**Hand-over after the visit: rail-mounted gas cutting carriage**

The customer sells welding and cutting equipment from a catalogue to small fabrication shops, steel yards and training schools. They want a portable motor-driven carriage that takes an oxy-acetylene torch along a steel rail laid on the plate. Expected volume is 1,500 a year. It is a mid-priced tool, so cost matters, but not ahead of a clean cut.

What the users need:

- Cut plate from 5 to 25 mm, at 150 to 900 mm/min, adjustable while cutting. A tenth more or less mains may shift the speed by 20 mm/min at most.
- Straight cuts of 1.3 m on one rail, true within 1 mm. Rails must join for longer cuts.
- Cut line adjustable from 50 to 120 mm off the rail's edge, torch height by 40 mm, and bevels to 40 degrees either way.
- One hand carries it, frees it to be pushed to the start, and turns the cutting oxygen on and off.
- It must also run off the rail, straight on the plate, steered by hand.
- Carriage and one rail within 15 kg. Carriage within 500 mm long, without hoses.
- It tows 5 m of two supply hoses and a mains cord, and must not tip with 0.5 kg of torch hose at any setting.

Given connections:

- 220 V single phase with earth, 45 W.
- Inlets M16 x 1.5, left-handed for fuel. Oxygen at 7 bar, acetylene at 0.5 bar, 8 mm hoses to ISO 3821.
- Three-seat tips that users already stock: 30 degree cone, 16 mm at the mouth.
- Gas tightness to ISO 5172.

It works in radiant heat, spatter and grinding dust.

The maker has CNC mills and lathes, a sheet-metal shop, brazing and an assembly line. Regular suppliers cover castings, mouldings, gears, springs, plating, painting and circuit boards.

**Design reasoning**

**What has to be pulled, and what might tip**

Ten metres of 8 x 14 hose weigh about 1.2 kg and the cord 0.4 kg. Dragged over a floor at a friction of 0.6, that is 1.6 x 9.81 x 0.6 = 9.4 N. With about 9 kg on the rail, hoses included, and 17 N of that on the castor, the driven wheels carry about 71 N, so knurled treads at a friction of 0.3 pull 21 N. That is twice the need. A rack along the rail would pull harder, but it puts 1.8 m of teeth on every rail and does nothing when the carriage runs on bare plate. I drive by friction.

The rail is 1,800 x 92 x 4 mm steel, laser-cut, with two rows of 26 mm holes that bring it to 3.6 kg. The 62 mm treads run on its edges, and 68 mm flanges straddle it with 0.3 mm of play each side. A castor 270 mm behind the axle has a rib that runs in a centre groove and stops the tail from wandering. Off the rail, the flanges roll on the plate and the castor is unlocked. A dovetail tongue joins one rail to the next.

The rail lies flat on the plate, so nothing can hook under it and weight alone must hold the carriage down. At full reach the torch is 180 mm from the rail's middle. The tipping line runs from the near tread to the castor, and 0.5 kg of hose hangs about 131 mm outside it: 66 kg mm. I estimate only 25 kg mm in hand without ballast, so it would go over. A steel counterweight of 70 x 50 mm, 1.45 kg, stands off the far side 115 mm inside that line and adds 167 kg mm. Raised 25 mm and bevelled 45 degrees outward, the torch carries the hose ends another (112 + 25) x sin 45 = 97 mm out, which takes back 48 kg mm.

**From 4,200 rpm to walking the plate**

A 30 W, 110 V permanent-magnet motor turns at 4,200 rpm. For about 1,000 mm/min on a 62 mm tread I need some 800 to 1. Spur gears would take four pairs at about 5.3 to 1, with three shafts between motor and axle. Two worm stages do it with one: 27 teeth of module 0.7, then 30 teeth of module 1.25. That is 810 to 1 and 1,010 mm/min. Their lead angles are 3.1 and 4.1 degrees, below a friction angle of about 6 degrees, so they hold without a brake.

The motor gives 0.068 N m. Through 810 to 1, at about 22% efficiency with the worms running in grease, that is 12 N m at the axle, while the treads slip at no more than 24 N x 31 mm = 0.74 N m. I size the axle for 3 N m. On the second wheel that is 160 N at the teeth, about 40 MPa over a 9 mm face in phosphor bronze. The worms are case-hardened 16MnCr5. The axle turns in 6001 bearings behind lip seals and the cross shaft in 608s, all packed in grease.

Self-locking worms mean the carriage can't be pushed, so the second wheel turns freely on the axle and a sliding sleeve locks it there. A dog with a few large teeth would often land tooth on tooth. I cut 40 V-shaped face teeth, one to every 4.9 mm of travel, and a 45 N spring seats them anywhere. Without friction they pass 45 / tan 30 x 10.5 mm = 0.82 N m; with it I expect about 1.5 N m, after which they ratchet and spare the gears. A trigger in front of the grip swings 5 degrees, pulls a 3 mm rod by 2.1 mm, and a bell crank moves the sleeve 2.8 mm. The teeth are 1.1 mm high. Play will eat about 1 mm, which leaves some 0.7 mm clear. That is thin.

**A body around the motor and the hand**

The motor slopes up at 30 degrees. That leaves room below it for a drum with the speed control, and behind it for the grip. At 1,500 a year, dies for the gear case, its cover and two body halves are worth having. Sand castings would need walls nearer 5 mm than 3 mm, which makes them about two thirds heavier to carry. The dies ask for draft, even walls and cored holes. Machining is left to joints, flanges, the gear case's floor and nose, the gas block's pad, bearing seats and holes. All four are A380.

Two 1 mm stainless shields with a 3 mm air gap stand between flame and gear case. A laser cuts them and most other flat pieces.

**Placing the flame**

A 16 mm stainless bar slides across the nose in a milled holder, moved by rack and pinion over 100 mm. Fully out, it overhangs 164 mm with about 20 N on its end: FL³/3EI = 0.05 mm for the plain bar, and under 0.1 mm with rack and keyway cut. A dog screw in the keyway stops it turning.

At its end an aluminium arm guides a brass ram, lifted 25 mm by an M8 screw. A gib screw takes out the ram's side play. The torch slides another 25 mm in its clamp. The clamp turns 45 degrees each way on a 12 mm pin. It has a ring, neck and lug in one piece, so I have it investment-cast in brass and bored. A 12 mm bent rod stands in the holder over the nose.

**Three gases kept apart**

A brass block on the body's back takes both supplies. Needle valves meter fuel and preheat oxygen. The cutting oxygen is either on or off, so it gets a plug valve that opens in 45 degrees, linked to a lever on the grip. Three hoses of 415 to 430 mm loop to the torch.

In the torch each gas crosses from barrel to head in its own 5 x 4 mm tube, brazed at both ends in a vented chamber. A bad joint leaks to air, where a test finds it, and not into another gas. At 7 bar the tube's wall sees 0.7 x 2 / 0.5 = 2.8 MPa. Fuel hose threads are left-handed, with notched hexagons.

**Electrics**

A half-wave thyristor board fires according to the motor's back voltage, against a reference set by the dial, so neither load nor mains should move the speed much. A toggle gives forward, off and reverse. A T500mA fuse plugs into the board. Gear case and control plate each have an earth screw. The wires are one loom made up on the bench, and cast ribs keep them off the trigger.

**Building and opening it**

A seal, the cross shaft and the axle go into the gear case first, then fork, rod and sleeve, then motor and cover. The far body half follows, with trigger, loom and castor, and the near half closes it. The gas block stands on the far half only, so the near half comes off without disturbing its bracket; the near wheel, shields, control plate, thumb lever and link come off first. Wheels, control plate, gas block, counterweight and torch slides go on last. Grease is topped up through a small side cover, for which the near wheel and the shields must come off too.

**Check against the brief**

- Plate 5 to 25 mm: to be tested with a size 1 tip.
- Speed: 1,010 mm/min at the motor's rated speed, so the top is within reach. Both ends are to be tested with the board. The dial can be turned during a cut. I expect 10 mm/min of shift for a tenth of mains, also to be tested.
- Cut length: 1,500 mm with the castor still on the rail, against 1,300, met. Rails join by their tongues, 8 mm long with about 0.2 mm of play a side, met.
- Towing: about 21 N of pull against 9.4 N of drag, to be tested on a real floor.
- True within 1 mm: the wheels allow 0.6 mm in all. Rail straightness uses the rest, so to be tested.
- Cut line: 34 to 134 mm from the rail's edge, against 50 to 120, met. Height: 25 + 25 = 50 mm, against 40, met.
- Bevel: 45 degrees each way, but only over the outer 30 mm of the slide. Partly met. Further in, the leaning torch would strike the carriage, so I ask the buyer before release: may the rail be laid farther from the line for bevels?
- One hand: trigger and oxygen lever are both at the grip, and the trigger's 0.7 mm clearance is to be tested. Carrying is missed: the weight lies over 200 mm ahead of the hand, so the carriage hangs nose down. Before release it needs a carrying handle over its centre of gravity. Where the cord plug and gas hoses go instead, to leave room for a hand, has still to be worked out.
- Off the rail: it runs, about a tenth faster on the larger flanges. Both wheels are fixed to one axle, so they scrub in tight curves. How straight it runs is to be tested.
- Mass: 11.5 kg estimated with the rail and without the counterweight, so 13 kg at most with it, which leaves 2 kg for the carrying handle and the hose anchor. Met on estimate.
- Length: under 435 mm, or 450 mm with the castor swung rearward, against 500, met.
- Tipping: I estimate 9 mm in hand at the worst setting, to be tested. With hoses and cord in tow the need is missed: the hoses pull at the inlets, about 200 mm above the rail, where (71 + 17) x 9 / 200 = 4 N toward the torch tips the carriage, and hoses and cord drag with 9.4 N. The castor carries only about 17 N, so a hard tug on the supply hoses can lift it. Before release, hoses and cord must be anchored at axle height and led off on the far side, where lifting the castor needs a lengthwise pull of 17 x 270 / 31 = 148 N and the treads slip at 21 N. A pull toward the torch would still tip it at (71 + 17) x 9 / 31 = 26 N, so sideways pulls must be tested too. Where the anchor stands, and how the hoses reach it past counterweight and cross slide without a kink, has still to be worked out.
- Power: 110 V x 0.4 A = 44 W at the motor's full rating, before board losses. Cutting should take far less, but there is no slack at full rating, so to be tested. 220 V and earth come in through a three-pin socket; the earth bond is to be tested as well.
- Inlets and tip seat: M16 x 1.5, left-handed for fuel, and a 30 degree cone 16 mm at the mouth, met. Hoses: the 8 mm bore is right, but the supply hoses are drawn orange and black. Partly met: for ISO 3821 the acetylene hose must become red and every oxygen hose blue before release. ISO 5172: to be tested. The usual limit for acetylene is 70% copper. C260 can reach 71.5%, so all three gas tubes are C272, at 62 to 65%.
- Heat, spatter and dust: shields, seals and an insulating liner round the board are in place; to be tested.
- Cost: not costed, so open. Dies, made pieces and bought units must be priced at 1,500 a year before release.

The changes needed before release are not yet in the model: it has no carrying handle and no anchor for hoses and cord, the supply hoses and one torch hose still have the wrong colours, and the cord plug and gas hoses still fill the handle's space.

design.py (build123d, millimetres) builds the pieces and their assembly, and ends with product, the parts list, where each made piece names the folder of its shop programs. Part 1 of 4:

FILE: design.py
"""Pistol-grip oxy-fuel cutting carriage on a perforated rail."""

import functools
import math

from build123d import *

# ================================================================ frames and helpers
# The origin lies under the drive axle. The body has a frame of its own, about that axle:
# u up the barrel, v square to it, w toward the torch.
SLOPE = 30
RAIL_T = 4
TREAD_D = 62
AXLE_Z = RAIL_T + TREAD_D / 2
BASE = (Align.CENTER, Align.CENTER, Align.MIN)
TOP = (Align.CENTER, Align.CENTER, Align.MAX)
PITCH = {2.5: 0.45, 3: 0.5, 4: 0.7, 5: 0.8, 6: 1, 8: 1.25}  # ISO coarse threads
CLEAR = {3: 3.4, 4: 4.5, 5: 5.5, 6: 6.6, 8: 9}
LEAD = 0.5  # chamfer that leads into a bore
TIGHT, EASY = -0.02, 0.02  # stock reamers under and over size, for m6 dowels


def sin(angle):
    return math.sin(math.radians(angle))


def cos(angle):
    return math.cos(math.radians(angle))


def tan(angle):
    return math.tan(math.radians(angle))


def polar(r, angle, centre=(0, 0)):
    return (centre[0] + r * cos(angle), centre[1] + r * sin(angle))


X, Y, Z = Vector(1, 0, 0), Vector(0, 1, 0), Vector(0, 0, 1)
U, V, W = Vector(cos(SLOPE), 0, sin(SLOPE)), Vector(-sin(SLOPE), 0, cos(SLOPE)), -Y


def at(u, v, w=0):
    """A point of the body's frame, in the product's."""
    return Z * AXLE_Z + U * u + V * v + W * w


def way(u, v, w=0):
    return U * u + V * v + W * w


def uv(x, z, *corner):
    """A point of the side view, in the body's frame."""
    p = Vector(x, 0, z - AXLE_Z)
    return (p.dot(U), p.dot(V), *corner)


def place(point, axis, x_dir=None):
    """Stands a piece on a point, with its z along axis."""
    axis = Vector(axis)
    x_dir = x_dir or (X if abs(axis.X) < 1e-9 else Y if abs(axis.Y) < 1e-9 else axis.cross(Z))
    return Location(Plane(Vector(point), x_dir=Vector(x_dir), z_dir=axis))


def side(u=0, v=0, w=0, angle=0):
    """Lays a piece on the body's side view."""
    return place(at(u, v, w), W, way(cos(angle), sin(angle)))


def anticlockwise(corners):
    area = sum(a[0] * b[1] - a[1] * b[0] for a, b in zip(corners, corners[1:] + corners[:1]))
    return corners if area > 0 else corners[::-1]


def inset(corners, wall):
    """The same corners, one wall further in."""
    corners, moved = anticlockwise(corners), []
    for before, c, after in zip(corners[-1:] + corners[:-1], corners, corners[1:] + corners[:1]):
        a, b = Vector(c[0] - before[0], c[1] - before[1]).normalized(), Vector(after[0] - c[0], after[1] - c[1]).normalized()
        shift = Z.cross(a + b) * wall / (1 + a.dot(b))
        moved.append((c[0] + shift.X, c[1] + shift.Y, c[2] and c[2] - math.copysign(wall, a.cross(b).Z)))
    return moved


def outline(corners):
    """A face inside corners (x, y), or (x, y, radius) where they are rounded."""
    corners = anticlockwise(corners)
    points, spans = [Vector(c[0], c[1]) for c in corners], []
    for k, (p, c) in enumerate(zip(points, corners)):
        if len(c) < 3 or not c[2]:
            spans.append((p, None, p))
            continue
        a, b = (points[k - 1] - p).normalized(), (points[(k + 1) % len(points)] - p).normalized()
        half = a.get_angle(b) / 2
        spans.append((p + a * c[2] / tan(half), p + (a + b).normalized() * c[2] * (1 / sin(half) - 1), p + b * c[2] / tan(half)))
    edges = []
    for (start, middle, end), (following, _, _) in zip(spans, spans[1:] + spans[:1]):
        if middle is not None:
            edges.append(Edge.make_three_point_arc(start, middle, end))
        if (following - end).length > 1e-6:
            edges.append(Edge.make_line(end, following))
    return Face(Wire(edges))


def rect(x0, x1, y0, y1, r=0):
    return [(x0, y0, r), (x1, y0, r), (x1, y1, r), (x0, y1, r)]


def rod(point, axis, d, depth, d_end=None):
    """A round or tapered plug from point along axis."""
    plane = Plane(Vector(point), z_dir=Vector(axis))
    return Solid.make_cone(d / 2, d_end / 2, depth, plane) if d_end else Solid.make_cylinder(d / 2, depth, plane)


def hole(point, axis, d, depth, tap=0, pitch=0, ream=False, through=False, lead=0, flat=False):
    """One line of a hole table. d is the finished size; tap is the thread's depth, under which the core drill goes on to depth; lead is the mouth's chamfer; flat gives it a flat floor."""
    return dict(at=Vector(point), along=Vector(axis).normalized(), d=d, depth=depth, tap=tap, pitch=tap and (pitch or PITCH[d]), ream=ream, through=through, lead=lead, flat=flat)


def lead_in(point, axis, d, lead=LEAD):
    """The chamfer at the mouth of a bore that runs from point along axis."""
    return rod(Vector(point) - Vector(axis) * 0.1, axis, d + 2 * lead + 0.2, lead + 0.2, d - 0.2)


def tapped(point, axis, d, depth, pitch=0, through=False):
    return hole(point, axis, d, depth if through else depth + 3 * (pitch or PITCH[d]), depth, pitch, through=through)


def core_d(h):
    return round(h["d"] - h["pitch"] + 0.01, 1)


def drill(table):
    """Cuts a table of holes from the piece that is being built. Blind ones end in the drill's point, or in a flat floor."""
    for h in table:
        r, core = h["d"] / 2, core_d(h) / 2 if h["tap"] and not h["through"] else h["d"] / 2
        core -= 0.25 if h["ream"] and h["d"] > 13 and not h["through"] else 0  # a large reamer stops short of its drill's depth
        wall = [(q, h["tap"] or h["depth"] - 0.5) for q in (r, core)] if core < r else []
        mouth = [(r + h["lead"] + 0.4, -0.4), (r, h["lead"])] if h["lead"] else [(r, -0.4)]
        section = [(0, -0.4), *mouth, *wall, (core, h["depth"]), (0, h["depth"] + (0 if h["through"] or h["flat"] else core / tan(59)))]
        add(place(h["at"], h["along"]) * Solid.revolve(Plane.XZ * outline(section), 360, Axis.Z), mode=Mode.SUBTRACT)


def threads(table):
    return [dict(male=False, d=h["d"], pitch=h["pitch"], **{"from": tuple(h["at"]), "to": tuple(h["at"] + h["along"] * h["tap"])}) for h in table if h["tap"]]


def thread(male, d, pitch, z0, z1):
    return {"male": male, "d": d, "pitch": pitch, "from": (0, 0, z0), "to": (0, 0, z1)}


def steps(z, *lands):
    """The wall of a turned piece or of its bore from z upward, as (radius, z). A land is (diameter, its upper end), then the chamfers at its lower and upper end; negative ones open a bore."""
    points = []
    for d, end, low, high in ((*land, 0, 0)[:4] for land in lands):
        points += [(d / 2 - low, z), (d / 2, z + abs(low))] if low else [(d / 2, z)]
        points += [(d / 2, end - abs(high)), (d / 2 - high, end)] if high else [(d / 2, end)]
        z = end
    return [p for p, q in zip(points, [None] + points) if p != q]


def turn(wall, bore=None, mode=Mode.ADD):
    """Revolves the section between a wall and a bore, which runs along the axis where it is closed."""
    inner = bore or [(0, wall[0][1]), (0, wall[-1][1])]
    revolve(Plane.XZ * outline([*wall, *inner[::-1]]), Axis.Z, mode=mode)


def drafted(corners, w0, w1, edge=0, draft=1.0):
    """A die-cast block on its outline at w0, drawn in toward w1, where its edge is rounded."""
    block = Solid.extrude(outline(corners), (0, 0, abs(w1 - w0)))
    block = block.draft([f for f in block.faces() if abs(f.normal_at().Z) < 0.5], Plane.XY, draft)
    block = block.fillet(edge, block.faces().sort_by(Axis.Z)[-1].edges()) if edge else block
    return Pos(0, 0, w0) * (block if w1 > w0 else block.mirror(Plane.XY))


def boss(u, v, d, w0, w1, draft=1.5):
    """A die-cast boss or core pin: d across at its free end w0, wider at its root w1."""
    return rod((u, v, w0), (0, 0, w1 - w0), d, abs(w1 - w0), d + 2 * abs(w1 - w0) * tan(draft))


def joined(shapes):
    return shapes[0].fuse(*shapes[1:]) if len(shapes) > 1 else shapes[0]


# ================================================================ layout of the drive train
MODULE_1, TEETH_1, WORM_1_D = 0.7, 27, 13.1
MODULE_2, TEETH_2, WORM_2_D = 1.25, 30, 17.5
BACKLASH = 0.1  # of the module
MOTOR_V = 16
SHAFT_U = (MODULE_2 * TEETH_2 + WORM_2_D) / 2
SHAFT_W = (MODULE_1 * TEETH_1 + WORM_1_D) / 2
AXLE_BEARING_W = 23  # inner faces of the 6001 bearings
AXLE_SEAT_D, SHAFT_SEAT_D = 28.01, 22.01  # H7: the outer rings of the 6001 and 608 bearings slide in by hand, and float
AXLE_JOURNAL_D, JOURNAL_D = 12.005, 8.004  # k5: the inner rings are pressed on
SEAL_W = 38.5
ROD_V, ROD_W, ROD_D = -12.5, -8.5, 3  # the clutch rod, at the fork
POST = (12, 0.5)  # the clutch fork's pivot: u, w

# ================================================================ gear case
NOSE_X, NOSE_Z = -40, 120
CASE_PARTING, CASE_JOINT, GASKET_T = -27, -26.5, 0.5
CASE_W, HUMP_W, HUMP_V = 33, 13, 50
CASE_FLOOR = -28
FLANGE_U, FLANGE_LOW, FLANGE_HIGH, FLANGE_W = 63, -33, 66, 32
CASE_WALL = 3
CASE_TOP_V = (NOSE_Z - AXLE_Z - 60 * sin(SLOPE)) / cos(SLOPE)
CASE_OUTLINE = [(60, CASE_FLOOR - 1.2), uv(7.5, 5.6, 20), uv(-20, 5.6, 14), uv(NOSE_X - 1.2, 27, 14), uv(NOSE_X - 1.2, NOSE_Z - 10, 8), uv(NOSE_X + 9, NOSE_Z, 8), (60, CASE_TOP_V)]
CASE_EAR, CASE_EAR_T = [uv(-38.5, 109, 2.5), uv(-30.5, 134, 7), uv(-17, 134, 7), uv(-6, 116, 2.5)], 7
CASE_ROOM = [(56.5, -24, 3), uv(6.5, 10, 16), uv(-18, 10, 10), uv(NOSE_X + 5.5, 26.5, 10), uv(NOSE_X + 5.5, NOSE_Z - 3.5, 7), (56.5, CASE_TOP_V - 2, 3)]
FLANGE_SCREWS = [(v, w) for v in (-26.5, 59) for w in (-22, 22)]
MOTOR_SCREWS = [(MOTOR_V + dv, w) for dv in (-21.5, 21.5) for w in (-21.5, 21.5)]
COVER_SCREWS = [(45.5, -23), uv(4, 114), uv(-33.5, 101), uv(-33.5, 38)]
COVER_POSTS = [rect(41.5, 49.5, -28.5, -19, 3.7), [uv(*c) for c in rect(-0.2, 8.2, 109.8, 119.5, 3.7)], [uv(*c) for c in rect(-40, -29.7, 97.2, 104.8, 3.6)], [uv(*c) for c in rect(-40, -29.7, 34.2, 41.8, 3.6)]]
COVER_DOWELS = [uv(-37.2, 76), (FLANGE_U - 3.5, -16)]
HOLDER_SCREWS = [(-8, 49), (16, 49), (0, 87)]  # y, z
SHIELD_SCREWS = [(52, -16.5), (-24, 30)]
SHIELD_W = 40
GREASE_AT, GREASE_D, GREASE_PITCH = (33, 24), 39, 28
GREASE_SCREWS = [(GREASE_AT[0] + s * GREASE_PITCH / 2, GREASE_AT[1] - 4) for s in (-1, 1)]
RETAINER_PITCH, RETAINER_D = 38, 26
SHELF, SHELF_FACE_D = (23.5, 32.5), 23.2  # v of the rib that holds the upper bearing, and the spot face round its seat
UPPER_BEARING_V, LOWER_BEARING_V = 24, -24
PILOT_D = 20
EARTH_AT = (49, 0)  # v, w
ROD_SLOT = (ROD_V - 1.8, ROD_V + 5, 3.4)  # from, to, width


def seal_mouth(w):
    """The cast chamfer that leads a 22 mm seal into the face at w."""
    out = math.copysign(1, w)
    return boss(0, 0, 20, w - out * (1 + LEAD), w + out * 1.5, 45)


@functools.cache
def gear_case_forms():
    """What the die's halves form: the skin, the room, what stands in the room, and what is sunk from outside."""
    shell = drafted(CASE_OUTLINE, CASE_PARTING, CASE_W)
    step = drafted(rect(-90, 120, HUMP_V, 200), CASE_W + 1, HUMP_W, edge=3, draft=2)
    shell = shell.cut(step).solid()
    rims = [e for w in (CASE_W, HUMP_W) for f in shell.faces().filter_by(Plane.XY) if abs(f.center().Z - w) < 0.01 for e in f.edges()]
    shell = shell.fillet(3.5, [e for e in rims if e.center().X < 58 and (e.center().Z > HUMP_W + 1 or e.center().Y > HUMP_V + 6)])
    flange = drafted(rect(56.6, FLANGE_U + 1.3, FLANGE_LOW - 0.5, FLANGE_HIGH + 0.5), CASE_PARTING, FLANGE_W, draft=0.8)
    flange = flange.fillet(6, flange.faces().sort_by(Axis.Z)[-1].edges().sort_by(SortBy.LENGTH)[:2])
    ear = drafted(CASE_EAR, CASE_PARTING, CASE_PARTING + CASE_EAR_T, edge=2, draft=2)
    skin = joined([shell, flange, ear, boss(0, 0, 33, SEAL_W, CASE_W - 1, 5), boss(*GREASE_AT, 45, CASE_W + 2.5, CASE_W - 1, 8), *[boss(*p, 8.4, SHIELD_W, CASE_W - 4, 2) for p in SHIELD_SCREWS]])
    room = drafted(CASE_ROOM, CASE_PARTING - 1, CASE_W - CASE_WALL, edge=1.5, draft=1.3)
    room = room.cut(drafted(rect(-90, 120, HUMP_V - 4.5, 200), CASE_W + 1, HUMP_W - CASE_WALL, edge=3, draft=2)).solid()
    cores = [boss(0, 0, 26.6, AXLE_BEARING_W + 7.5, AXLE_BEARING_W - 1), boss(0, 0, 20.6, SEAL_W + 1, AXLE_BEARING_W)]
    seat = boss(0, 0, 36, AXLE_BEARING_W, CASE_W).cut(*cores)
    posts = [drafted(post, CASE_W, CASE_PARTING, draft=0.7).cut(boss(*p, 2.6, CASE_PARTING + 7, CASE_PARTING - 1, 1.8)) for post, p in zip(COVER_POSTS, COVER_SCREWS)]
    shelf = drafted(rect(SHAFT_U - 14, SHAFT_U + 14, SHELF[0] - 0.4, SHELF[1] + 0.4, 1.5), CASE_W - 1, 2, draft=0.7)
    posts.append(drafted(rect(POST[0] - 6, POST[0] + 6, CASE_FLOOR + 1, CASE_FLOOR + 7.5, 2.5), CASE_W - 1, POST[1] - 7, draft=0.7))  # for the fork post's thread
    sunk = [boss(*GREASE_AT, GREASE_D + 1, CASE_W, CASE_W + 4, 8), boss(GREASE_AT[0], GREASE_AT[1] - 11, 14, CASE_W - CASE_WALL - 1, CASE_W + 1, 3),
            *[boss(*p, 2.6, SHIELD_W - 6, SHIELD_W + 1, 1.8) for p in SHIELD_SCREWS], seal_mouth(SEAL_W)]
    return skin, joined([room, *cores]), [seat, shelf, *posts], sunk


NOSE_OUT = Vector(-cos(SLOPE), sin(SLOPE), 0)  # the front face's normal, in the body's frame
CASE_JOINT_HOLES = [*[tapped((*p, CASE_JOINT), Z, 4, 9) for p in COVER_SCREWS], *[hole((*p, CASE_JOINT), Z, 3 + TIGHT, 7, ream=True) for p in COVER_DOWELS]]
CASE_FLANGE_HOLES = [tapped((FLANGE_U, v, w), -X, 4, 8, through=v > -20) for v, w in [*FLANGE_SCREWS, *MOTOR_SCREWS, EARTH_AT]]
CASE_FLOOR_HOLES = [*[tapped((SHAFT_U + s * RETAINER_PITCH / 2, CASE_FLOOR, SHAFT_W), Y, 3, 9.5, through=True) for s in (-1, 1)], tapped((POST[0], CASE_FLOOR, POST[1]), Y, 6, 7.5, through=True)]
CASE_NOSE_HOLES = [tapped((*uv(NOSE_X, z), -y), -NOSE_OUT, 5, 8, through=True) for y, z in HOLDER_SCREWS]
CASE_SIDE_HOLES = [*[tapped((*p, SHIELD_W), -Z, 4, 6.2) for p in SHIELD_SCREWS], *[tapped((*p, CASE_W), -Z, 3, 3.5, through=True) for p in GREASE_SCREWS]]
CASE_SEATS = [((0, 0, AXLE_BEARING_W), Z, AXLE_SEAT_D), ((FLANGE_U, MOTOR_V, 0), -X, PILOT_D), ((SHAFT_U, CASE_FLOOR, SHAFT_W), Y, RETAINER_D),
              ((SHAFT_U, SHELF[0], SHAFT_W), Y, SHAFT_SEAT_D)]  # mouth, direction, diameter
CASE_HOLES = CASE_JOINT_HOLES + CASE_FLANGE_HOLES + CASE_FLOOR_HOLES + CASE_NOSE_HOLES + CASE_SIDE_HOLES


def make_gear_case():
    skin, room, inside, sunk = gear_case_forms()
    with BuildPart() as case:
        add(skin)
        add(room.cut(*inside), mode=Mode.SUBTRACT)
        add(sunk, mode=Mode.SUBTRACT)
        # machined faces: joint, flange, floor and nose
        split(bisect_by=Plane.XY.offset(CASE_JOINT), keep=Keep.TOP)
        split(bisect_by=Plane.YZ.offset(FLANGE_U), keep=Keep.BOTTOM)
        extrude(Pos(0, 0, -40) * outline(rect(-20, 55, CASE_FLOOR - 9, CASE_FLOOR)), 80, mode=Mode.SUBTRACT)
        split(bisect_by=Plane((*uv(NOSE_X, 50), 0), z_dir=NOSE_OUT), keep=Keep.BOTTOM)
        # seats: 6001 bearing and seal, motor pilot, retainer, 608 bearing
        add(rod((0, 0, AXLE_BEARING_W - 1), Z, AXLE_SEAT_D, 9), mode=Mode.SUBTRACT)
        add(rod((0, 0, AXLE_BEARING_W), Z, 22, 20), mode=Mode.SUBTRACT)
        add(rod((FLANGE_U, MOTOR_V, 0), -X, PILOT_D, 10), mode=Mode.SUBTRACT)
        add(rod((SHAFT_U, CASE_FLOOR, SHAFT_W), Y, RETAINER_D, 8.5), mode=Mode.SUBTRACT)
        add(rod((SHAFT_U, SHELF[0] - 2, SHAFT_W), Y, SHAFT_SEAT_D, UPPER_BEARING_V + 7 - SHELF[0] + 2), mode=Mode.SUBTRACT)
        add([rod((SHAFT_U, SHELF[0], SHAFT_W), Y, 18, 11), rod((SHAFT_U, SHELF[0], SHAFT_W), -Y, SHELF_FACE_D, 1)], mode=Mode.SUBTRACT)
        add([lead_in(*seat) for seat in CASE_SEATS], mode=Mode.SUBTRACT)
        with BuildSketch(Plane.YZ.offset(FLANGE_U)):
            with Locations(((ROD_SLOT[0] + ROD_SLOT[1]) / 2, ROD_W)):
                SlotCenterToCenter(ROD_SLOT[1] - ROD_SLOT[0], ROD_SLOT[2])
        extrude(amount=-9, mode=Mode.SUBTRACT)
        drill(CASE_HOLES)
    return case.part


# ================================================================ body halves: barrel, keel, drum and grip
WALL, GRIP_WALL = 3, 2.5
BODY_W, GRIP_W, KEEL_W = 31, 13.5, 14.5
BODY_FLANGE_U = 69
SPINE_V = 53
# rows of the barrel: u, bottom, top, half width, radius above, radius below
BARREL = [(66, -22, 58, BODY_W, 24, 5), (130, -22, 58, BODY_W, 24, 5), (148, -22, 47, BODY_W, 13, 5), (154, -22, 47, BODY_W, 13, 5), (172, -33, 47, BODY_W, 13, 5),
          (199, -33, 47, BODY_W, 13, 5), (208, -33, 46.5, 27, 12, 5), (216, -33, 45, 17.5, 9, 5), (220, -33, 43, 11.5, 6, 5)]
GRIP_TOP_Z, GRIP_FOOT_Z = 163, 41
GRIP = [(124, -12, 6), (205, -36, 20), uv(226, 117, 9), uv(241, 107, 20), uv(283, 57, 12), uv(283, GRIP_FOOT_Z, 5.5), uv(313, GRIP_FOOT_Z, 6), uv(319, 61, 14), uv(303, 91, 55),
        uv(260, 121, 40), uv(249, 149, 9), uv(254, GRIP_TOP_Z, 5.2), uv(207, GRIP_TOP_Z, 16), (217, SPINE_V, 8), (124, SPINE_V, 6)]
KEEL_Z = 40
KEEL = [(66, -10, 4), (66, -31, 4), uv(84, KEEL_Z, 10), uv(139, KEEL_Z, 5), (123, -10, 4)]
DRUM_U, DRUM_R, DRUM_V = 174, 40, -64
DRUM_MOUTH_R, DRUM_SCREW_R = 33, 36.5
DRUM_SLOTS_V, DRUM_SLOTS_U, DRUM_SLOT_H = (-37.5, -45, -52.5), ((151, 171), (181, 206)), 4
DRUM_SCREWS = (45, 135, 225, 315)
VENTS_U, VENT_W, VENT_V = (108.5, 115.5, 122.5), 3.2, (5, 49)
BRUSH_U, BRUSH_HOLE = 181, 13
SOCKET_U, SOCKET_V = 92, 68
SOCKET_D, SOCKET_FLATS = 20, 18.6  # the flats key the mains socket between the halves
TOGGLE_X = 233
CASTOR_X, CASTOR_RIB_Z, CASTOR_LOCK_Z = 294, 55, 49.5
THUMB_AT, THUMB_W = (237, -32), 24
TRIGGER_AT, TRIGGER_STOP, TRIGGER_T = (224, 6), (230, -24), 4
TRIGGER_GAP = [(217.5, -30), (217.5, -62), (245, -102), (258, -102), (251, -66), (246, -30)]
# Ribs in both halves meet round the trigger, and part it from the switch and the wires
FENCES = [[(216, -8), (216, 15, 8), (230, 15, 7), (236, 4.5), (234.2, 3.5), (228.8, 13, 5), (218, 13, 6), (218, -8)],
          [(235.3, -0.6), (237.2, 0), (243, -19), (249, -34), (247.1, -34.8), (241.1, -19.6)]]
KEEL_SCREWS = [uv(114, 49), uv(129, 50)]
GRIP_SCREWS = [uv(203, 155), (250.5, -37), uv(284, 69), uv(308, 63)]
GRIP_SEAT_W = GRIP_W - 1
BODY_DOWEL = (90, -32)
WEIGHT_AT, WEIGHT_BOSS_D = (112, -30), 16
NAMEPLATE = (85, 145, -17, 0)
NAMEPLATE_SCREWS = [(NAMEPLATE[0] + 4, -8.5), (NAMEPLATE[1] - 4, -8.5)]
BRACKET_U, BRACKET_SEAT = (141, 190), SPINE_V + 0.5  # a milled pad on the far half, so that the near one comes off under the gas block
BRACKET_SCREWS, BRACKET_SCREW_W = (148, 184), 6.5
SHOULDER_RIBS_U, SHOULDER_RIB_V = (156, 161.5, 167), (-32, -23.5)
GRIP_BEAD = [(241.5, -30), (243.3, -33), (266.8, -19.5), (265, -16.5)]
CHEQUER_AT, CHEQUER_ANGLE, CHEQUER_PITCH, CHEQUERS = uv(277, 87), -49 - SLOPE, 3.4, (18, 5)


def barrel(wall=0):
    """The near half of the barrel, lofted through its rows; with a wall, the room inside it."""
    rates = [[(q - p) / (b[0] - a[0]) for p, q in zip(a, b)] for a, b in zip(BARREL, BARREL[1:])]
    slopes = [rates[0], *([2 * p * q / (p + q) if p * q > 0 else 0 for p, q in zip(a, b)] for a, b in zip(rates, rates[1:])), rates[-1]]
    first, last, count, wires = BARREL[0][0] - 3 * wall, BARREL[-1][0] - 1.5 * wall, 36, []
    for i in range(count):
        u = first + (last - first) * i / (count - 1)
        k = max([j for j in range(len(BARREL) - 1) if BARREL[j][0] <= u] or [0])
        h = BARREL[k + 1][0] - BARREL[k][0]
        t = max(u - BARREL[k][0], 0) / h
        rows = list(zip(BARREL[k], BARREL[k + 1], slopes[k], slopes[k + 1]))
        _, low, high, w, above, below = [(1 + 2 * t) * (1 - t) ** 2 * a + t * (1 - t) ** 2 * h * p + t * t * (3 - 2 * t) * b + t * t * (t - 1) * h * q for a, b, p, q in rows]
        _, d_low, d_high, d_w, _, _ = [6 * t * (1 - t) * (b - a) / h + (1 - t) * (1 - 3 * t) * p + t * (3 * t - 2) * q for a, b, p, q in rows]
        low, high, w = low + wall * math.hypot(1, d_low), high - wall * math.hypot(1, d_high), w - wall * math.hypot(1, d_w)
        foot, lean = -1 if wall else 0, w * tan(1.8)
        wires.append(Plane.YZ.offset(u) * outline([(low, foot), (high, foot), (high - lean, w, above - wall), (low + lean, w, below - wall)]).outer_wire())
    return Solid.make_loft(wires)


def half_round(section, origin, axis):
    """Half of a solid of revolution about an axis in the parting plane; section is (radius, along the axis)."""
    axis = Vector(axis)
    plane = Plane(Vector(origin), x_dir=axis.cross(Z), z_dir=Z)
    return Solid.revolve(plane * outline(section), -180, Axis(Vector(origin), axis))


UPRIGHT = Vector(sin(SLOPE), cos(SLOPE), 0)  # the product's z, in the body's frame


@functools.cache
def body_forms(near):
    """Skin, room, what stands in the room and what is sunk from outside, for a half that lies on w = 0."""
    flange = drafted(rect(FLANGE_U - 1, BODY_FLANGE_U + 0.3, FLANGE_LOW, FLANGE_HIGH), 0, FLANGE_W, draft=0.7)
    flange = flange.fillet(6, flange.faces().sort_by(Axis.Z)[-1].edges().sort_by(SortBy.LENGTH)[:2])
    drum = half_round([(0, -19), (26, -20), (DRUM_R, -34, 7), (DRUM_R, DRUM_V + 6), (DRUM_R + 1.5, DRUM_V + 4.5), (DRUM_R + 1.5, DRUM_V), (0, DRUM_V)], (DRUM_U, 0, 0), Y)
    pad = rect(SOCKET_U - 18, SOCKET_U + 18, 40, SOCKET_V, 6)
    skin = [barrel(), flange, drum, drafted(GRIP, 0, GRIP_W, 4.5, 2), drafted(KEEL, 0, KEEL_W, 2.5, 2), drafted(pad, 0, 17, 4.5, 1.2), boss(BRUSH_U, MOTOR_V, 18, BODY_W + 1.2, BODY_W - 1, 20)]
    skin += [drafted(rect(u - 1.6, u + 1.6, *SHOULDER_RIB_V, 1.2), 18, BODY_W + 1, draft=2) for u in SHOULDER_RIBS_U]
    skin.append(drafted(GRIP_BEAD, GRIP_W - 0.2, GRIP_W + 0.9, draft=40))
    drum_room = half_round([(0, -16), (19, -17), (DRUM_R - WALL, -35.3, 4), (DRUM_R - WALL, DRUM_V + 6), (DRUM_MOUTH_R, DRUM_V + 4.5), (DRUM_MOUTH_R, DRUM_V - 3), (0, DRUM_V - 5)], (DRUM_U, 0, 0), Y)
    room = [barrel(WALL), drum_room, drafted(inset(GRIP, GRIP_WALL), -1, GRIP_W - GRIP_WALL, 2, 2), drafted(inset(KEEL, WALL), -1, KEEL_W - WALL, 0, 2), drafted(inset(pad, GRIP_WALL), -1, 14.5, 2, 1.2),
            prism(Location((SOCKET_U, 0), 90) * double_d(SOCKET_D + 0.2, SOCKET_FLATS + 0.2), -SOCKET_V - 2, 4 - SOCKET_V, Plane.XZ),
            rod((*uv(TOGGLE_X, GRIP_TOP_Z - 4), 0), UPRIGHT, 6.2, 6), rod((*uv(CASTOR_X, GRIP_FOOT_Z - 2), 0), UPRIGHT, 14.1, 6),
            drafted(TRIGGER_GAP, -1, TRIGGER_T / 2 + 0.5, draft=3).cut(drum)]
    reach = (KEEL_W - 1, GRIP_W - 1)
    inside = [boss(*p, 8.4, 0, reach[p in GRIP_SCREWS]).cut(boss(*p, 3.3 if near else 2.6, 15 if near else 9, -1, 1.2)) for p in KEEL_SCREWS + GRIP_SCREWS]
    inside += [boss(*BODY_DOWEL, 7, 0, reach[0]), *[boss(*p, 6.5, TRIGGER_T / 2 + 0.2, reach[1]) for p in (TRIGGER_AT, TRIGGER_STOP)]]
    rib = [uv(284.5, CASTOR_RIB_Z), uv(303.5, CASTOR_RIB_Z), uv(303.5, CASTOR_RIB_Z + 3), uv(284.5, CASTOR_RIB_Z + 3)]
    inside += [drafted(rib, reach[1], 0, draft=1.5).cut(rod((*uv(CASTOR_X, CASTOR_RIB_Z - 1), 0), UPRIGHT, 14.1, 5)),
               drafted(rect(158, 161, 2, 30), BODY_W - 1, 20, draft=1.5).cut(rod((150, MOTOR_V, 0), X, 50.6, 20))]  # castor rib and motor saddle
    inside += [drafted(fence, reach[1], 0, draft=1.5).cut(boss(*GRIP_SCREWS[0], 6, 15, -1)) for fence in FENCES]
    sunk = [boss(BRUSH_U, MOTOR_V, BRUSH_HOLE, BODY_W - WALL - 1, BODY_W + 2, 3)]
    sunk += [drafted(rect(u - VENT_W / 2 - 0.5, u + VENT_W / 2 + 0.5, *VENT_V, 1.5), BODY_W + 1, 15, draft=2) for u in VENTS_U]
    sunk += [drafted(rect(*span, v - DRUM_SLOT_H / 2 - 0.5, v + DRUM_SLOT_H / 2 + 0.5, 1.5), DRUM_R + 2, 12, draft=1.5) for v in DRUM_SLOTS_V for span in DRUM_SLOTS_U]
    with BuildPart() as chequer:
        with BuildSketch(Plane.XY.offset(GRIP_W + 0.2)):
            Rectangle(CHEQUERS[0] * CHEQUER_PITCH + 1.2, CHEQUERS[1] * CHEQUER_PITCH + 1.2)
        extrude(amount=-0.8, taper=15)
        stud = drafted(rect(-1.4, 1.4, -1.4, 1.4), GRIP_W - 0.7, GRIP_W - 0.1, draft=35)
        with GridLocations(CHEQUER_PITCH, CHEQUER_PITCH, *CHEQUERS):
            add(stud, mode=Mode.SUBTRACT)
    sunk.append(Location((*CHEQUER_AT, 0), CHEQUER_ANGLE) * chequer.part.solid())
    if near:
        skin.append(boss(*THUMB_AT, 12, THUMB_W, GRIP_W - 2, 3))
        inside += [boss(*p, 8, GRIP_SEAT_W - 4.5, reach[1], 25).cut(boss(*p, 3.3, 15, -1, 1.2)) for p in GRIP_SCREWS]
        sunk += [boss(*THUMB_AT, 4, THUMB_W - 11, THUMB_W + 1, 1.8), *[boss(*p, 8.4, GRIP_SEAT_W, GRIP_W + 1, 5) for p in GRIP_SCREWS]]
    else:
        skin.append(drafted(rect(*BRACKET_U, SPINE_V - 7, BRACKET_SEAT + 0.7), 0, GRIP_W - 0.5, draft=1.5))
        inside += [drafted(rect(u - 5, u + 5, SPINE_V - 9, SPINE_V - 1, 2), reach[1], 0, draft=1.5) for u in BRACKET_SCREWS]
        r = WEIGHT_BOSS_D / 2 + 0.4
        lug = Pos(*WEIGHT_AT) * drafted([(-r, -r, r - 1), (r + 0.6, -r), (r + 0.6, r), (-r, r, r - 1)], reach[0], 0, draft=1.5)
        inside.append(lug.cut(boss(*WEIGHT_AT, 5.6, KEEL_W - 2, -1)))
    return joined(skin), joined(room), inside, sunk


def body_holes(near):
    """The holes of a half that lies on w = 0: those from the parting face, and those from outside."""
    fit = 3 + (EASY if near else TIGHT)
    pins = [hole((*BODY_DOWEL, 0), Z, fit, 8.5, ream=True), *[hole((*p, TRIGGER_T / 2 + 0.2), Z, fit, 7.5, ream=True) for p in (TRIGGER_AT, TRIGGER_STOP)]]
    screws = [hole((*p, 0), Z, CLEAR[4], 15, through=True) if near else tapped((*p, 0), Z, 4, 8.5) for p in KEEL_SCREWS + GRIP_SCREWS]
    others = [hole((FLANGE_U, v, w), X, CLEAR[4], 6.5, through=True) for v, w in FLANGE_SCREWS if w > 0]
    others += [tapped((DRUM_U + DRUM_SCREW_R * cos(a), DRUM_V, DRUM_SCREW_R * sin(a)), Y, 3, 5) for a in DRUM_SCREWS[:2]]
    if near:
        others += [tapped((*THUMB_AT, THUMB_W), -Z, 6, 13.5, through=True), hole((*uv(CASTOR_X, CASTOR_LOCK_Z), GRIP_W), -Z, CLEAR[4], 3, through=True)]
        others += [tapped((*p, BODY_W), -Z, 2.5, 3.5, through=True) for p in NAMEPLATE_SCREWS]
    else:
        screws.append(tapped((*WEIGHT_AT, 0), Z, 8, KEEL_W, through=True))
        others += [tapped((u, BRACKET_SEAT, BRACKET_SCREW_W), -Y, 5, 10, through=True) for u in BRACKET_SCREWS]
    return pins + screws, others


def mirrored(table):
    return [{**h, "at": h["at"].multiply(1) - Z * 2 * h["at"].Z, "along": h["along"] - Z * 2 * h["along"].Z} for h in table]


def body_half(near):
    skin, room, inside, sunk = body_forms(near)
    with BuildPart() as half:
        add(skin)
        add(room.cut(*inside), mode=Mode.SUBTRACT)
        add(sunk, mode=Mode.SUBTRACT)
        # the flange and the bracket's pad are machined
        extrude(Pos(0, 0, -1) * outline(rect(FLANGE_U - 5, FLANGE_U, -40, 70)), 40, mode=Mode.SUBTRACT)
        if not near:
            add(prism(rect(BRACKET_U[0] - 1, BRACKET_U[1] + 1, BRACKET_SEAT, BRACKET_SEAT + 2), -1, GRIP_W), mode=Mode.SUBTRACT)
        drill(sum(body_holes(near), []))
    return half.part


def make_near_half():
    return body_half(True)


def make_far_half():
    return mirror(body_half(False), Plane.XY)


# A counterweight on the far side balances the torch at its full reach, with its hoses and at full bevel
WEIGHT_D, WEIGHT_L, WEIGHT_OUT, WEIGHT_SEAT = 70, 50, 50, 17
WEIGHT = steps(0, (WEIGHT_D, WEIGHT_L, 2, 2))
WEIGHT_BORE = steps(0, (CLEAR[8], WEIGHT_SEAT), (15, WEIGHT_L))
WEIGHT_SPACER, WEIGHT_SPACER_BORE = steps(0, (16, WEIGHT_OUT, 0.3, 0.3)), steps(0, (CLEAR[8], WEIGHT_OUT))


def make_counterweight():
    with BuildPart() as weight:
        turn(WEIGHT, WEIGHT_BORE)
    return weight.part


def make_weight_spacer():
    with BuildPart() as spacer:
        turn(WEIGHT_SPACER, WEIGHT_SPACER_BORE)
    return spacer.part


# An insulating tube stands behind the drum's slots, and keeps sparks, dust and wire ends from the board
LINER_D, LINER_WALL, LINER_V, LINER_L = 70, 1.5, DRUM_V + 5.3, 25


def make_drum_liner():
    with BuildPart() as liner:
        turn(steps(0, (LINER_D, LINER_L)), steps(0, (LINER_D - 2 * LINER_WALL, LINER_L)))
    return liner.part


# ================================================================ far side of the gear case
COVER_OUTLINE = [(FLANGE_U - 0.5, CASE_FLOOR, 2), uv(7.3, 6.6, 19), uv(-19.6, 6.6, 13), uv(NOSE_X, 27.4, 13), uv(NOSE_X, NOSE_Z - 10.5, 7), uv(NOSE_X + 9.4, NOSE_Z - 1, 7), (FLANGE_U - 0.5, CASE_TOP_V - 2.5, 2)]
COVER_T, COVER_BOSS = 4, 4  # plate; how far the bearing's boss stands into the case
COVER_SEAL = SEAL_W + CASE_PARTING
COVER_SEAT = 8.3  # the 6001 bearing is 8 wide; the rest takes up the scatter of gasket and faces
COVER_HOLES = [*[hole((*p, 0), -Z, CLEAR[4], COVER_T, through=True) for p in COVER_SCREWS], *[hole((*p, 0), -Z, 3 + EASY, COVER_T, ream=True, through=True) for p in COVER_DOWELS]]


def cover_forms():
    """Skin and cored bore of the cover."""
    plate = drafted(COVER_OUTLINE, 0, -COVER_T, edge=1.5, draft=3)
    skin = joined([plate, boss(0, 0, 35, COVER_BOSS, 0, 3), boss(0, 0, 33, -COVER_SEAL, 1 - COVER_T, 5)])
    return skin, joined([boss(0, 0, 26.6, COVER_BOSS - 7.5, COVER_BOSS + 1), boss(0, 0, 20.6, -COVER_SEAL - 1, 0)])


def make_case_cover():
    skin, core = cover_forms()
    with BuildPart() as cover:
        add(skin)
        add([rod((0, 0, COVER_BOSS), -Z, AXLE_SEAT_D, COVER_SEAT), lead_in((0, 0, COVER_BOSS), -Z, AXLE_SEAT_D)], mode=Mode.SUBTRACT)  # 6001 bearing
        add([rod((0, 0, 0), -Z, 22, COVER_SEAL), seal_mouth(-COVER_SEAL)], mode=Mode.SUBTRACT)  # 12 x 22 x 7 seal
        drill(COVER_HOLES)
    return cover.part


GASKET_WINDOW = [(41, -18, 2), (37, -23, 3), uv(6.5, 11, 15), uv(-18, 11, 8), uv(-28, 22, 8), uv(-28, 43, 3), uv(-33, 48, 3), uv(-33, 91, 3), uv(-28, 96, 3), uv(-28, 115, 4), uv(-5, 115, 3), uv(-1, 109, 3), uv(12, 109, 3), (55, 52, 3), (55, -18, 3)]
GASKET_HOLES = [*[(p, CLEAR[4]) for p in COVER_SCREWS], *[(p, 3.1) for p in COVER_DOWELS]]


def plate(corners, t, holes=(), windows=()):
    """Adds a flat blank: an outline with round holes, (centre, diameter), and windows."""
    with BuildSketch(mode=Mode.PRIVATE) as blank:
        add(outline(corners) if isinstance(corners, list) else corners)
        for centre, d in holes:
            with Locations(centre):
                Circle(d / 2, mode=Mode.SUBTRACT)
        for window in windows:
            add(window, mode=Mode.SUBTRACT)
    add(Solid.extrude(blank.sketch.face(), (0, 0, t)))


def disc(d):
    return Face(Wire.make_circle(d / 2))


def slot(a, b, width):
    """A face with round ends about two points."""
    a, b = Vector(a), Vector(b)
    half = (b - a).length / 2 + width / 2
    return Location((a + b) / 2, math.degrees(math.atan2(b.Y - a.Y, b.X - a.X))) * outline(rect(-half, half, -width / 2, width / 2, width / 2))


def arc_slot(r, start, end, width):
    """A face with round ends along an arc about the origin, anticlockwise from start to end."""
    h, middle = width / 2, (start + end) / 2
    spans = [(polar(r + h, start), polar(r + h, middle), polar(r + h, end)), (polar(r + h, end), polar(h, end + 90, polar(r, end)), polar(r - h, end)),
             (polar(r - h, end), polar(r - h, middle), polar(r - h, start)), (polar(r - h, start), polar(h, start - 90, polar(r, start)), polar(r + h, start))]
    return Face(Wire([Edge.make_three_point_arc(*span) for span in spans]))


def stop_slot(r, start, end, pin, play=0.6):
    """An arc slot in which a pin runs from start to end."""
    short = math.degrees(play / 2 / r)
    return arc_slot(r, start + short, end - short, pin + play)


def prism(face, z0, z1, plane=Plane.XY):
    return plane * Solid.extrude(Pos(0, 0, z0) * (outline(face) if isinstance(face, list) else face), (0, 0, z1 - z0))


def make_gasket():
    with BuildPart() as gasket:
        plate(COVER_OUTLINE, GASKET_T, GASKET_HOLES, [outline(GASKET_WINDOW)])
    return gasket.part


# ================================================================ gears, shafts and clutch
def gear(module, teeth, z0, z1, helix=0):
    """Involute teeth of 20 degrees; in the middle of the face one points along +x."""
    pitch = module * teeth / 2
    base, tip, root = pitch * cos(20), pitch + module, pitch - 1.25 * module

    def half(r):
        pressure = math.acos(min(base / r, 1))
        return math.degrees((math.pi - BACKLASH) * module / (4 * pitch) + tan(20) - math.radians(20) - math.tan(pressure) + pressure)

    twist, edges = math.degrees((z1 - z0) * tan(helix) / pitch), []
    for k in range(teeth):
        a, following = 360 * k / teeth - twist / 2, 360 * (k + 1) / teeth - twist / 2
        for s in (-1, 1):
            edges.append(Edge.make_three_point_arc(*[polar(r, a + s * half(r)) for r in (base, pitch, tip)]))
            edges.append(Edge.make_line(polar(root, a + s * half(base)), polar(base, a + s * half(base))))
        edges.append(Edge.make_three_point_arc(polar(tip, a - half(tip)), polar(tip, a), polar(tip, a + half(tip))))
        edges.append(Edge.make_three_point_arc(polar(root, a + half(base)), polar(root, (a + following) / 2), polar(root, following - half(base))))
    section = Face(Wire(edges))
    section = Pos(0, 0, z0) * (section if section.normal_at().Z > 0 else -section)
    return Solid.extrude_linear_with_rotation(section, (0, 0, z0), (0, 0, z1 - z0), twist) if helix else Solid.extrude(section, (0, 0, z1 - z0))


def gap_width(module, height):
    """Of the gap of a worm or rack, so far above its pitch line."""
    return (math.pi + BACKLASH) * module / 2 + 2 * height * tan(20)


def cut_worm(module, pitch_d, half_length):
    """Cuts a right-hand worm of one start; at z = 0 its gap faces +x."""
    lead, low, high = math.pi * module, -1.25 * module, 1.1 * module
    section = Plane.XZ * outline([(pitch_d / 2 + h, s * gap_width(module, h) / 2) for h, s in ((low, -1), (high, -1), (high, 1), (low, 1))])
    groove = Solid.sweep(section, Wire([Edge.make_helix(lead, lead, pitch_d / 2)]), is_frenet=True)
    turns = math.ceil(half_length / lead + 0.3)
    for k in range(-turns, turns):
        add(Pos(0, 0, k * lead) * groove, mode=Mode.SUBTRACT)


def cross_hole(z, d, across, axis=X):
    """For a spring pin, through a shaft or hub."""
    return hole(Z * z - axis * across / 2, axis, d, across + 0.3, through=True)


def keyway(z0, z1, width, floor, angle=0):
    """A round-ended keyway along z, on the side that the angle points to."""
    return Rot(0, 0, angle) * prism(slot((0, z0 + width / 2), (0, z1 - width / 2), width), floor, floor + 6, Plane.YZ)


HELIX_1, HELIX_2 = math.degrees(math.atan(MODULE_1 / WORM_1_D)), math.degrees(math.atan(MODULE_2 / WORM_2_D))
WHEEL_W, AXLE_END = 40, 53.9
# The clutch has 60 degree face teeth, one to 4.9 mm of travel, which the spring seats wherever the trigger is let go.
# They pass 1.5 N m, twice what the treads do, and ratchet before the gears are overloaded.
CLUTCH_TEETH, CLUTCH_W, CLUTCH_TIP, CLUTCH_RING, CLUTCH_STROKE = 40, 9.5, 0.55, (18, 24), 2.8
TOOTH_SLOPE = math.degrees(math.asin(tan(90 / CLUTCH_TEETH) / tan(30)))  # the roots run toward the axis, as in a Hirth coupling
SLEEVE_HALF, COLLAR_W = 8, 11.5
WHEEL_KEY_W, SLEEVE_KEY_W = 47, -2
AXLE = steps(-AXLE_END, (9.98, -WHEEL_W, 0.5), (AXLE_JOURNAL_D, -AXLE_BEARING_W, 0.5), (13.96, COLLAR_W - 2.1, 0.3), (17, COLLAR_W - 0.05, 0.3, 0.3), (13.96, AXLE_BEARING_W, 0, 0.3), (AXLE_JOURNAL_D, WHEEL_W, 0, 0.5), (9.98, AXLE_END, 0, 0.5))
AXLE_HOLES = [tapped((0, 0, s * AXLE_END), -s * Z, 4, 10) for s in (1, -1)]
# DIN 6885: from, to, width, floor
AXLE_KEYWAYS = [*[(s * WHEEL_KEY_W - 5, s * WHEEL_KEY_W + 5, 3, 3.2) for s in (1, -1)], (SLEEVE_KEY_W - 8, SLEEVE_KEY_W + 8, 4, 4.5)]


def make_axle():
    with BuildPart() as axle:
        turn(AXLE)
        add([keyway(*k) for k in AXLE_KEYWAYS], mode=Mode.SUBTRACT)
        drill(AXLE_HOLES)
    return axle.part


def cut_face_teeth(frame):
    """Cuts the clutch's teeth; they point along the z of frame, which lies in their pitch plane."""
    gap = Rot(0, TOOTH_SLOPE, 0) * prism([(0, 0), polar(1.8, 60), polar(1.8, 120)], CLUTCH_RING[0] / 2 - 0.5, CLUTCH_RING[1] / 2 + 0.5, Plane.YZ)
    for k in range(CLUTCH_TEETH):
        add(frame * Rot(0, 0, 360 * k / CLUTCH_TEETH) * gap, mode=Mode.SUBTRACT)


AXLE_WHEEL_FACE = (COLLAR_W, 2 * SHAFT_W - COLLAR_W)
AXLE_WHEEL_BORE = steps(CLUTCH_W - CLUTCH_TIP, (CLUTCH_RING[0], COLLAR_W, -0.2), (14, AXLE_BEARING_W - 0.05, -0.4, -0.4))


def axle_wheel_blank(d):
    return steps(CLUTCH_W - CLUTCH_TIP, (CLUTCH_RING[1], AXLE_WHEEL_FACE[0], 0.2), (d, AXLE_WHEEL_FACE[1]), (17, AXLE_BEARING_W - 0.05, 0, 0.3))


def make_axle_worm_wheel():
    with BuildPart() as wheel:
        turn(axle_wheel_blank(MODULE_2 * (TEETH_2 - 3)), AXLE_WHEEL_BORE)
        cut_face_teeth(place(Z * CLUTCH_W, -Z, polar(1, 180 / CLUTCH_TEETH)))
        add(gear(MODULE_2, TEETH_2, *AXLE_WHEEL_FACE, HELIX_2))
        turn(AXLE_WHEEL_BORE, mode=Mode.SUBTRACT)
    return wheel.part


FLANGE_BACK, FLANGE_FRONT = -2.8, 0.2
SLEEVE = steps(-SLEEVE_HALF, (22, FLANGE_BACK, 0.5), (31, FLANGE_FRONT, 0.3, 0.3), (CLUTCH_RING[1], CLUTCH_W + CLUTCH_TIP, 0, 0.2))
SLEEVE_BORE = steps(-SLEEVE_HALF, (14, SLEEVE_HALF, -0.5, -0.5), (CLUTCH_RING[0], CLUTCH_W + CLUTCH_TIP, 0, -0.2))
SLEEVE_KEYWAY = (4.06, 8.8)  # DIN 6885, sliding: width, depth from the axis


def make_clutch_sleeve():
    with BuildPart() as sleeve:
        turn(SLEEVE, SLEEVE_BORE)
        cut_face_teeth(Pos(0, 0, CLUTCH_W))
        add(prism(rect(0, SLEEVE_KEYWAY[1], -SLEEVE_KEYWAY[0] / 2, SLEEVE_KEYWAY[0] / 2), -SLEEVE_HALF, SLEEVE_HALF), mode=Mode.SUBTRACT)
    return sleeve.part


SEAT_FACE = -20
SPRING_SEAT = steps(-AXLE_BEARING_W, (17, -AXLE_BEARING_W + 0.8), (27, SEAT_FACE, 0.3, 0.3), (22, SEAT_FACE + 2.5, 0, 0.5))
SPRING_SEAT_BORE = steps(-AXLE_BEARING_W, (14, SEAT_FACE + 2.5, -0.3, -0.3))
SPRING_OD, SPRING_WIRE, SPRING_FREE, SPRING_FITTED = 26, 1.8, 35, FLANGE_BACK - SEAT_FACE  # 45 N


def make_spring_seat():
    with BuildPart() as seat:
        turn(SPRING_SEAT, SPRING_SEAT_BORE)
    return seat.part


def make_clutch_spring():
    with BuildPart() as spring:
        turn(steps(0, (SPRING_OD, SPRING_FITTED)), steps(0, (SPRING_OD - 2 * SPRING_WIRE, SPRING_FITTED)))
    return spring.part


WORM_2_HALF, WORM_1_HALF = 10, 7
SHAFT_WHEEL_FACE, SHAFT_PIN_V = (MOTOR_V - 3, MOTOR_V + 3), 21.5
WORM_SHAFT = steps(LOWER_BEARING_V, (JOURNAL_D, LOWER_BEARING_V + 7, 0.4), (12, -WORM_2_HALF, 0.3), (WORM_2_D + 2 * MODULE_2, WORM_2_HALF, 3.2, 3.2), (12, SHAFT_WHEEL_FACE[0], 0, 0.3), (JOURNAL_D, UPPER_BEARING_V + 7, 0, 0.4))
WORM_SHAFT_HOLES = [cross_hole(SHAFT_PIN_V, 2, 8)]


def make_worm_shaft():
    with BuildPart() as shaft:
        turn(WORM_SHAFT)
        cut_worm(MODULE_2, WORM_2_D, WORM_2_HALF)
        drill(WORM_SHAFT_HOLES)
    return shaft.part


SHAFT_WHEEL_BORE = steps(SHAFT_WHEEL_FACE[0], (8.03, UPPER_BEARING_V, -0.4, -0.3))
SHAFT_WHEEL_HOLES = [cross_hole(SHAFT_PIN_V, 2, 12, Y)]


def shaft_wheel_blank(d):
    return steps(SHAFT_WHEEL_FACE[0], (d, SHAFT_WHEEL_FACE[1]), (12, UPPER_BEARING_V, 0, 0.3))


def make_shaft_worm_wheel():
    with BuildPart() as wheel:
        turn(shaft_wheel_blank(MODULE_1 * (TEETH_1 - 3)))
        add(gear(MODULE_1, TEETH_1, *SHAFT_WHEEL_FACE, HELIX_1))
        turn(SHAFT_WHEEL_BORE, mode=Mode.SUBTRACT)
        drill(SHAFT_WHEEL_HOLES)
    return wheel.part


WORM_PIN_Z, WORM_END = 12, 15
MOTOR_WORM = steps(-WORM_1_HALF, (WORM_1_D + 2 * MODULE_1, WORM_1_HALF, 1.7, 1.7), (9, WORM_END, 0, 0.3))
MOTOR_WORM_BORE = steps(-WORM_1_HALF, (6.02, WORM_END, -0.3, -0.3))
MOTOR_WORM_HOLES = [cross_hole(WORM_PIN_Z, 1.5, 9)]


def make_motor_worm():
    with BuildPart() as worm:
        turn(MOTOR_WORM, MOTOR_WORM_BORE)
        cut_worm(MODULE_1, WORM_1_D, WORM_1_HALF)
        drill(MOTOR_WORM_HOLES)
    return worm.part


RETAINER_T, RETAINER_TOP = 3, LOWER_BEARING_V + 7 - CASE_FLOOR
RETAINER_SEAT = RETAINER_TOP - 7.2  # the 608 bearing is 7 wide; the rest is the shaft's end float
RETAINER = steps(-RETAINER_T, (RETAINER_PITCH + 10, 0), (RETAINER_D - 0.03, RETAINER_TOP, 0, LEAD))
RETAINER_BORE = [(0, -RETAINER_T), (0, RETAINER_SEAT - 2), *steps(RETAINER_SEAT - 2, (18, RETAINER_SEAT), (SHAFT_SEAT_D, RETAINER_TOP, 0, -0.4))]
RETAINER_FLANGE = [(-RETAINER_PITCH / 2 - 8.1, 0, 4.5), (0, -18, 15), (RETAINER_PITCH / 2 + 8.1, 0, 4.5), (0, 18, 15)]
RETAINER_HOLES = [hole((s * RETAINER_PITCH / 2, 0, 0), -Z, CLEAR[3], RETAINER_T, through=True) for s in (-1, 1)]

def make_bearing_retainer():
    with BuildPart() as retainer:
        turn(RETAINER, RETAINER_BORE)
        add(prism(RETAINER_FLANGE, -RETAINER_T, 12), mode=Mode.INTERSECT)
        drill(RETAINER_HOLES)
    return retainer.part


FORK_V, FORK_T = -18.5, 2.5
FORK_PIN, FORK_EYE = (-POST[0], POST[1] - FLANGE_FRONT - 2.05), (-1.3, POST[1] - ROD_W)  # about the post: along u, against w
FORK = [(-16.5, -7, 4), (5.5, -5.5, 5), (3.5, 14.5, 4), (-6.5, 14.5, 4), (-5.5, 4, 2), (-16.5, 2.5, 4)]
FORK_HOLES = [hole((0, 0, FORK_T), -Z, 4, FORK_T, ream=True, through=True), hole((*FORK_PIN, FORK_T), -Z, 4 + TIGHT, FORK_T, ream=True, through=True)]
FORK_SLOT = slot(Vector(FORK_EYE) * 0.94, Vector(FORK_EYE) * 1.06, ROD_D + 0.25)


def make_clutch_fork():
    with BuildPart() as fork:
        plate(FORK, FORK_T, windows=[FORK_SLOT])
        drill(FORK_HOLES)
    return fork.part


POST_HEAD, POST_SHOULDER = 5, FORK_V - CASE_FLOOR
POST_CLIP = POST_SHOULDER + FORK_T + 0.1
FORK_POST = steps(-POST_HEAD, (10, 0, 0.5), (4.6, 1.5), (6, POST_SHOULDER, 0, 0.4), (3.96, POST_CLIP), (3.2, POST_CLIP + 0.7), (3.96, POST_CLIP + 1.9, 0, 0.3))  # groove to DIN 6799 3.2
POST_THREAD = thread(True, 6, PITCH[6], 1.5, POST_SHOULDER)
DRIVER_SLOT = (1.5, 1.5)  # width, depth


def make_fork_post():
    with BuildPart() as post:
        turn(FORK_POST)
        with Locations((0, 0, -POST_HEAD)):
            Box(12, *DRIVER_SLOT, align=BASE, mode=Mode.SUBTRACT)
    return post.part


def bent(points, d, radius):
    """Adds a rod along a line of points, with every corner bent to one radius."""
    points, edges = [Vector(p) for p in points], []
    start = points[0]
    for before, p, after in zip(points, points[1:], points[2:]):
        a, b = (before - p).normalized(), (after - p).normalized()
        half = a.get_angle(b) / 2
        edges += [Edge.make_line(start, p + a * radius / tan(half)),
                  Edge.make_three_point_arc(p + a * radius / tan(half), p + (a + b).normalized() * radius * (1 / sin(half) - 1), p + b * radius / tan(half))]
        start = p + b * radius / tan(half)
    path = Wire([*edges, Edge.make_line(start, points[-1])])
    add(Solid.sweep(Plane(points[0], z_dir=points[1] - points[0]) * disc(d), path))


# The rod slants down from the fork to the trigger's eye, and lies on the side of each slot on which it pulls
ROD_U, ROD_BEND, TRIGGER_EYE = POST[0] + FORK_EYE[0] + 0.2, 3.5, 24.5  # the eye's distance below the trigger's pivot
ROD_RUN = Vector(TRIGGER_AT) - Vector(0.1, TRIGGER_EYE) - Vector(ROD_U, ROD_V)
ROD_SLANT = math.degrees(math.atan2(ROD_RUN.Y, ROD_RUN.X))
CLUTCH_ROD = [(0, FORK_V - 1 - ROD_V, 0), (0, 0, 0), (ROD_RUN.length, 0, 0), (ROD_RUN.length, 0, 5 - ROD_W)]


def make_clutch_rod():
    with BuildPart() as pull:
        bent(CLUTCH_ROD, ROD_D, ROD_BEND)
    return pull.part


TRIGGER_SWING = 5  # it parts the clutch's teeth by 0.7
TRIGGER_ARM = Vector(TRIGGER_STOP) - Vector(TRIGGER_AT)
# Behind its nose the blade runs on along the front of the grip, where a finger has 28 mm of room from the dial
TRIGGER = [(-4.5, 4.5, 4.4), (4.5, 4.5, 4.4), (5.5, -14, 10), (12, -25, 6), (12, -50, 10), (23, -76, 20), (29, -106, 3), (18.5, -106, 3), (15, -75, 5), (1, -77, 3), (2, -54, 30), (-4.5, -38, 20)]
TRIGGER_HOLES = [hole((0, 0, TRIGGER_T), -Z, 3.1, TRIGGER_T, through=True)]
STOP_ANGLE = math.degrees(math.atan2(TRIGGER_ARM.Y, TRIGGER_ARM.X))
TRIGGER_SLOTS = [slot((0, -TRIGGER_EYE - 0.2), (0, -TRIGGER_EYE + 0.1), ROD_D + 0.25), stop_slot(TRIGGER_ARM.length, STOP_ANGLE - TRIGGER_SWING, STOP_ANGLE, 3)]


def make_trigger():
    with BuildPart() as trigger:
        plate(TRIGGER, TRIGGER_T, windows=TRIGGER_SLOTS)
        drill(TRIGGER_HOLES)
    return trigger.part


# ================================================================ rail, wheels and castor
RAIL_X, RAIL_L, RAIL_W = -427, 1800, 92
RAIL_HOLE_D, RAIL_PITCH, RAIL_ROWS, RAIL_FIRST, RAIL_COUNT = 26, 40, 48, 19, 45
RAIL_HOLES = [((RAIL_FIRST + k * RAIL_PITCH, s * RAIL_ROWS / 2), RAIL_HOLE_D) for k in range(RAIL_COUNT) for s in (-1, 1)]
GROOVE_DEPTH = 2
RAIL_EDGE = 0.3  # every cut edge is broken, on both faces
TRAVEL = (-400, 1140)  # on one rail; over the last 40 the castor needs the next rail or the plate under it
RAIL = [(0, -RAIL_W / 2, 2), (RAIL_L, -RAIL_W / 2, 2), (RAIL_L, -4), (RAIL_L + 8, -6, 1.2), (RAIL_L + 8, 6, 1.2), (RAIL_L, 4), (RAIL_L, RAIL_W / 2, 2),
        (0, RAIL_W / 2, 2), (0, 4.2), (8.2, 6.2, 1), (8.2, -6.2, 1), (0, -4.2)]


def make_rail():
    with BuildPart() as rail:
        plate(RAIL, RAIL_T, RAIL_HOLES)
        chamfer([edge for face in rail.faces().filter_by(Plane.XY) for edge in face.edges()], RAIL_EDGE)
        add(prism([(-GROOVE_DEPTH, RAIL_T), (0, RAIL_T - GROOVE_DEPTH), (GROOVE_DEPTH, RAIL_T)], -1, RAIL_L + 9, Plane.YZ), mode=Mode.SUBTRACT)
    return rail.part


WHEEL_FLANGE_D, WHEEL_WIDTH, TREAD_W = 68, 14, RAIL_W / 2 + 0.3 - WHEEL_W
WHEEL = steps(0, (TREAD_D, TREAD_W, 0.5), (WHEEL_FLANGE_D, WHEEL_WIDTH, 0.8, 0.8))
WHEEL_BORE = steps(0, (10, WHEEL_WIDTH, -0.3, -0.5))
WHEEL_KEYWAY = (3.02, 6.4)  # DIN 6885: width, depth from the axis
WHEEL_SCREWS = [polar(15, 120 * k - 38) for k in range(3)]
WHEEL_HOLES = [tapped((*p, WHEEL_WIDTH), -Z, 3, 6) for p in WHEEL_SCREWS]
WHEEL_DISC_D, WHEEL_DISC_T = 58, 1
WHEEL_DISC_HOLES = [((0, 0), CLEAR[4]), *[(p, CLEAR[3]) for p in WHEEL_SCREWS]]


def make_wheel():
    with BuildPart() as wheel:
        turn(WHEEL, WHEEL_BORE)
        add(prism(rect(0, WHEEL_KEYWAY[1], -WHEEL_KEYWAY[0] / 2, WHEEL_KEYWAY[0] / 2), 0, WHEEL_WIDTH), mode=Mode.SUBTRACT)
        drill(WHEEL_HOLES)
    return wheel.part


def make_wheel_disc():
    with BuildPart() as cap:
        plate(disc(WHEEL_DISC_D), WHEEL_DISC_T, WHEEL_DISC_HOLES)
    return cap.part


ROLLER_D, ROLLER_HALF, CASTOR_TRAIL, RIB_H = 22, 4.8, 23.5, 1.5
ROLLER_X, ROLLER_Z = CASTOR_X - CASTOR_TRAIL, RAIL_T + ROLLER_D / 2
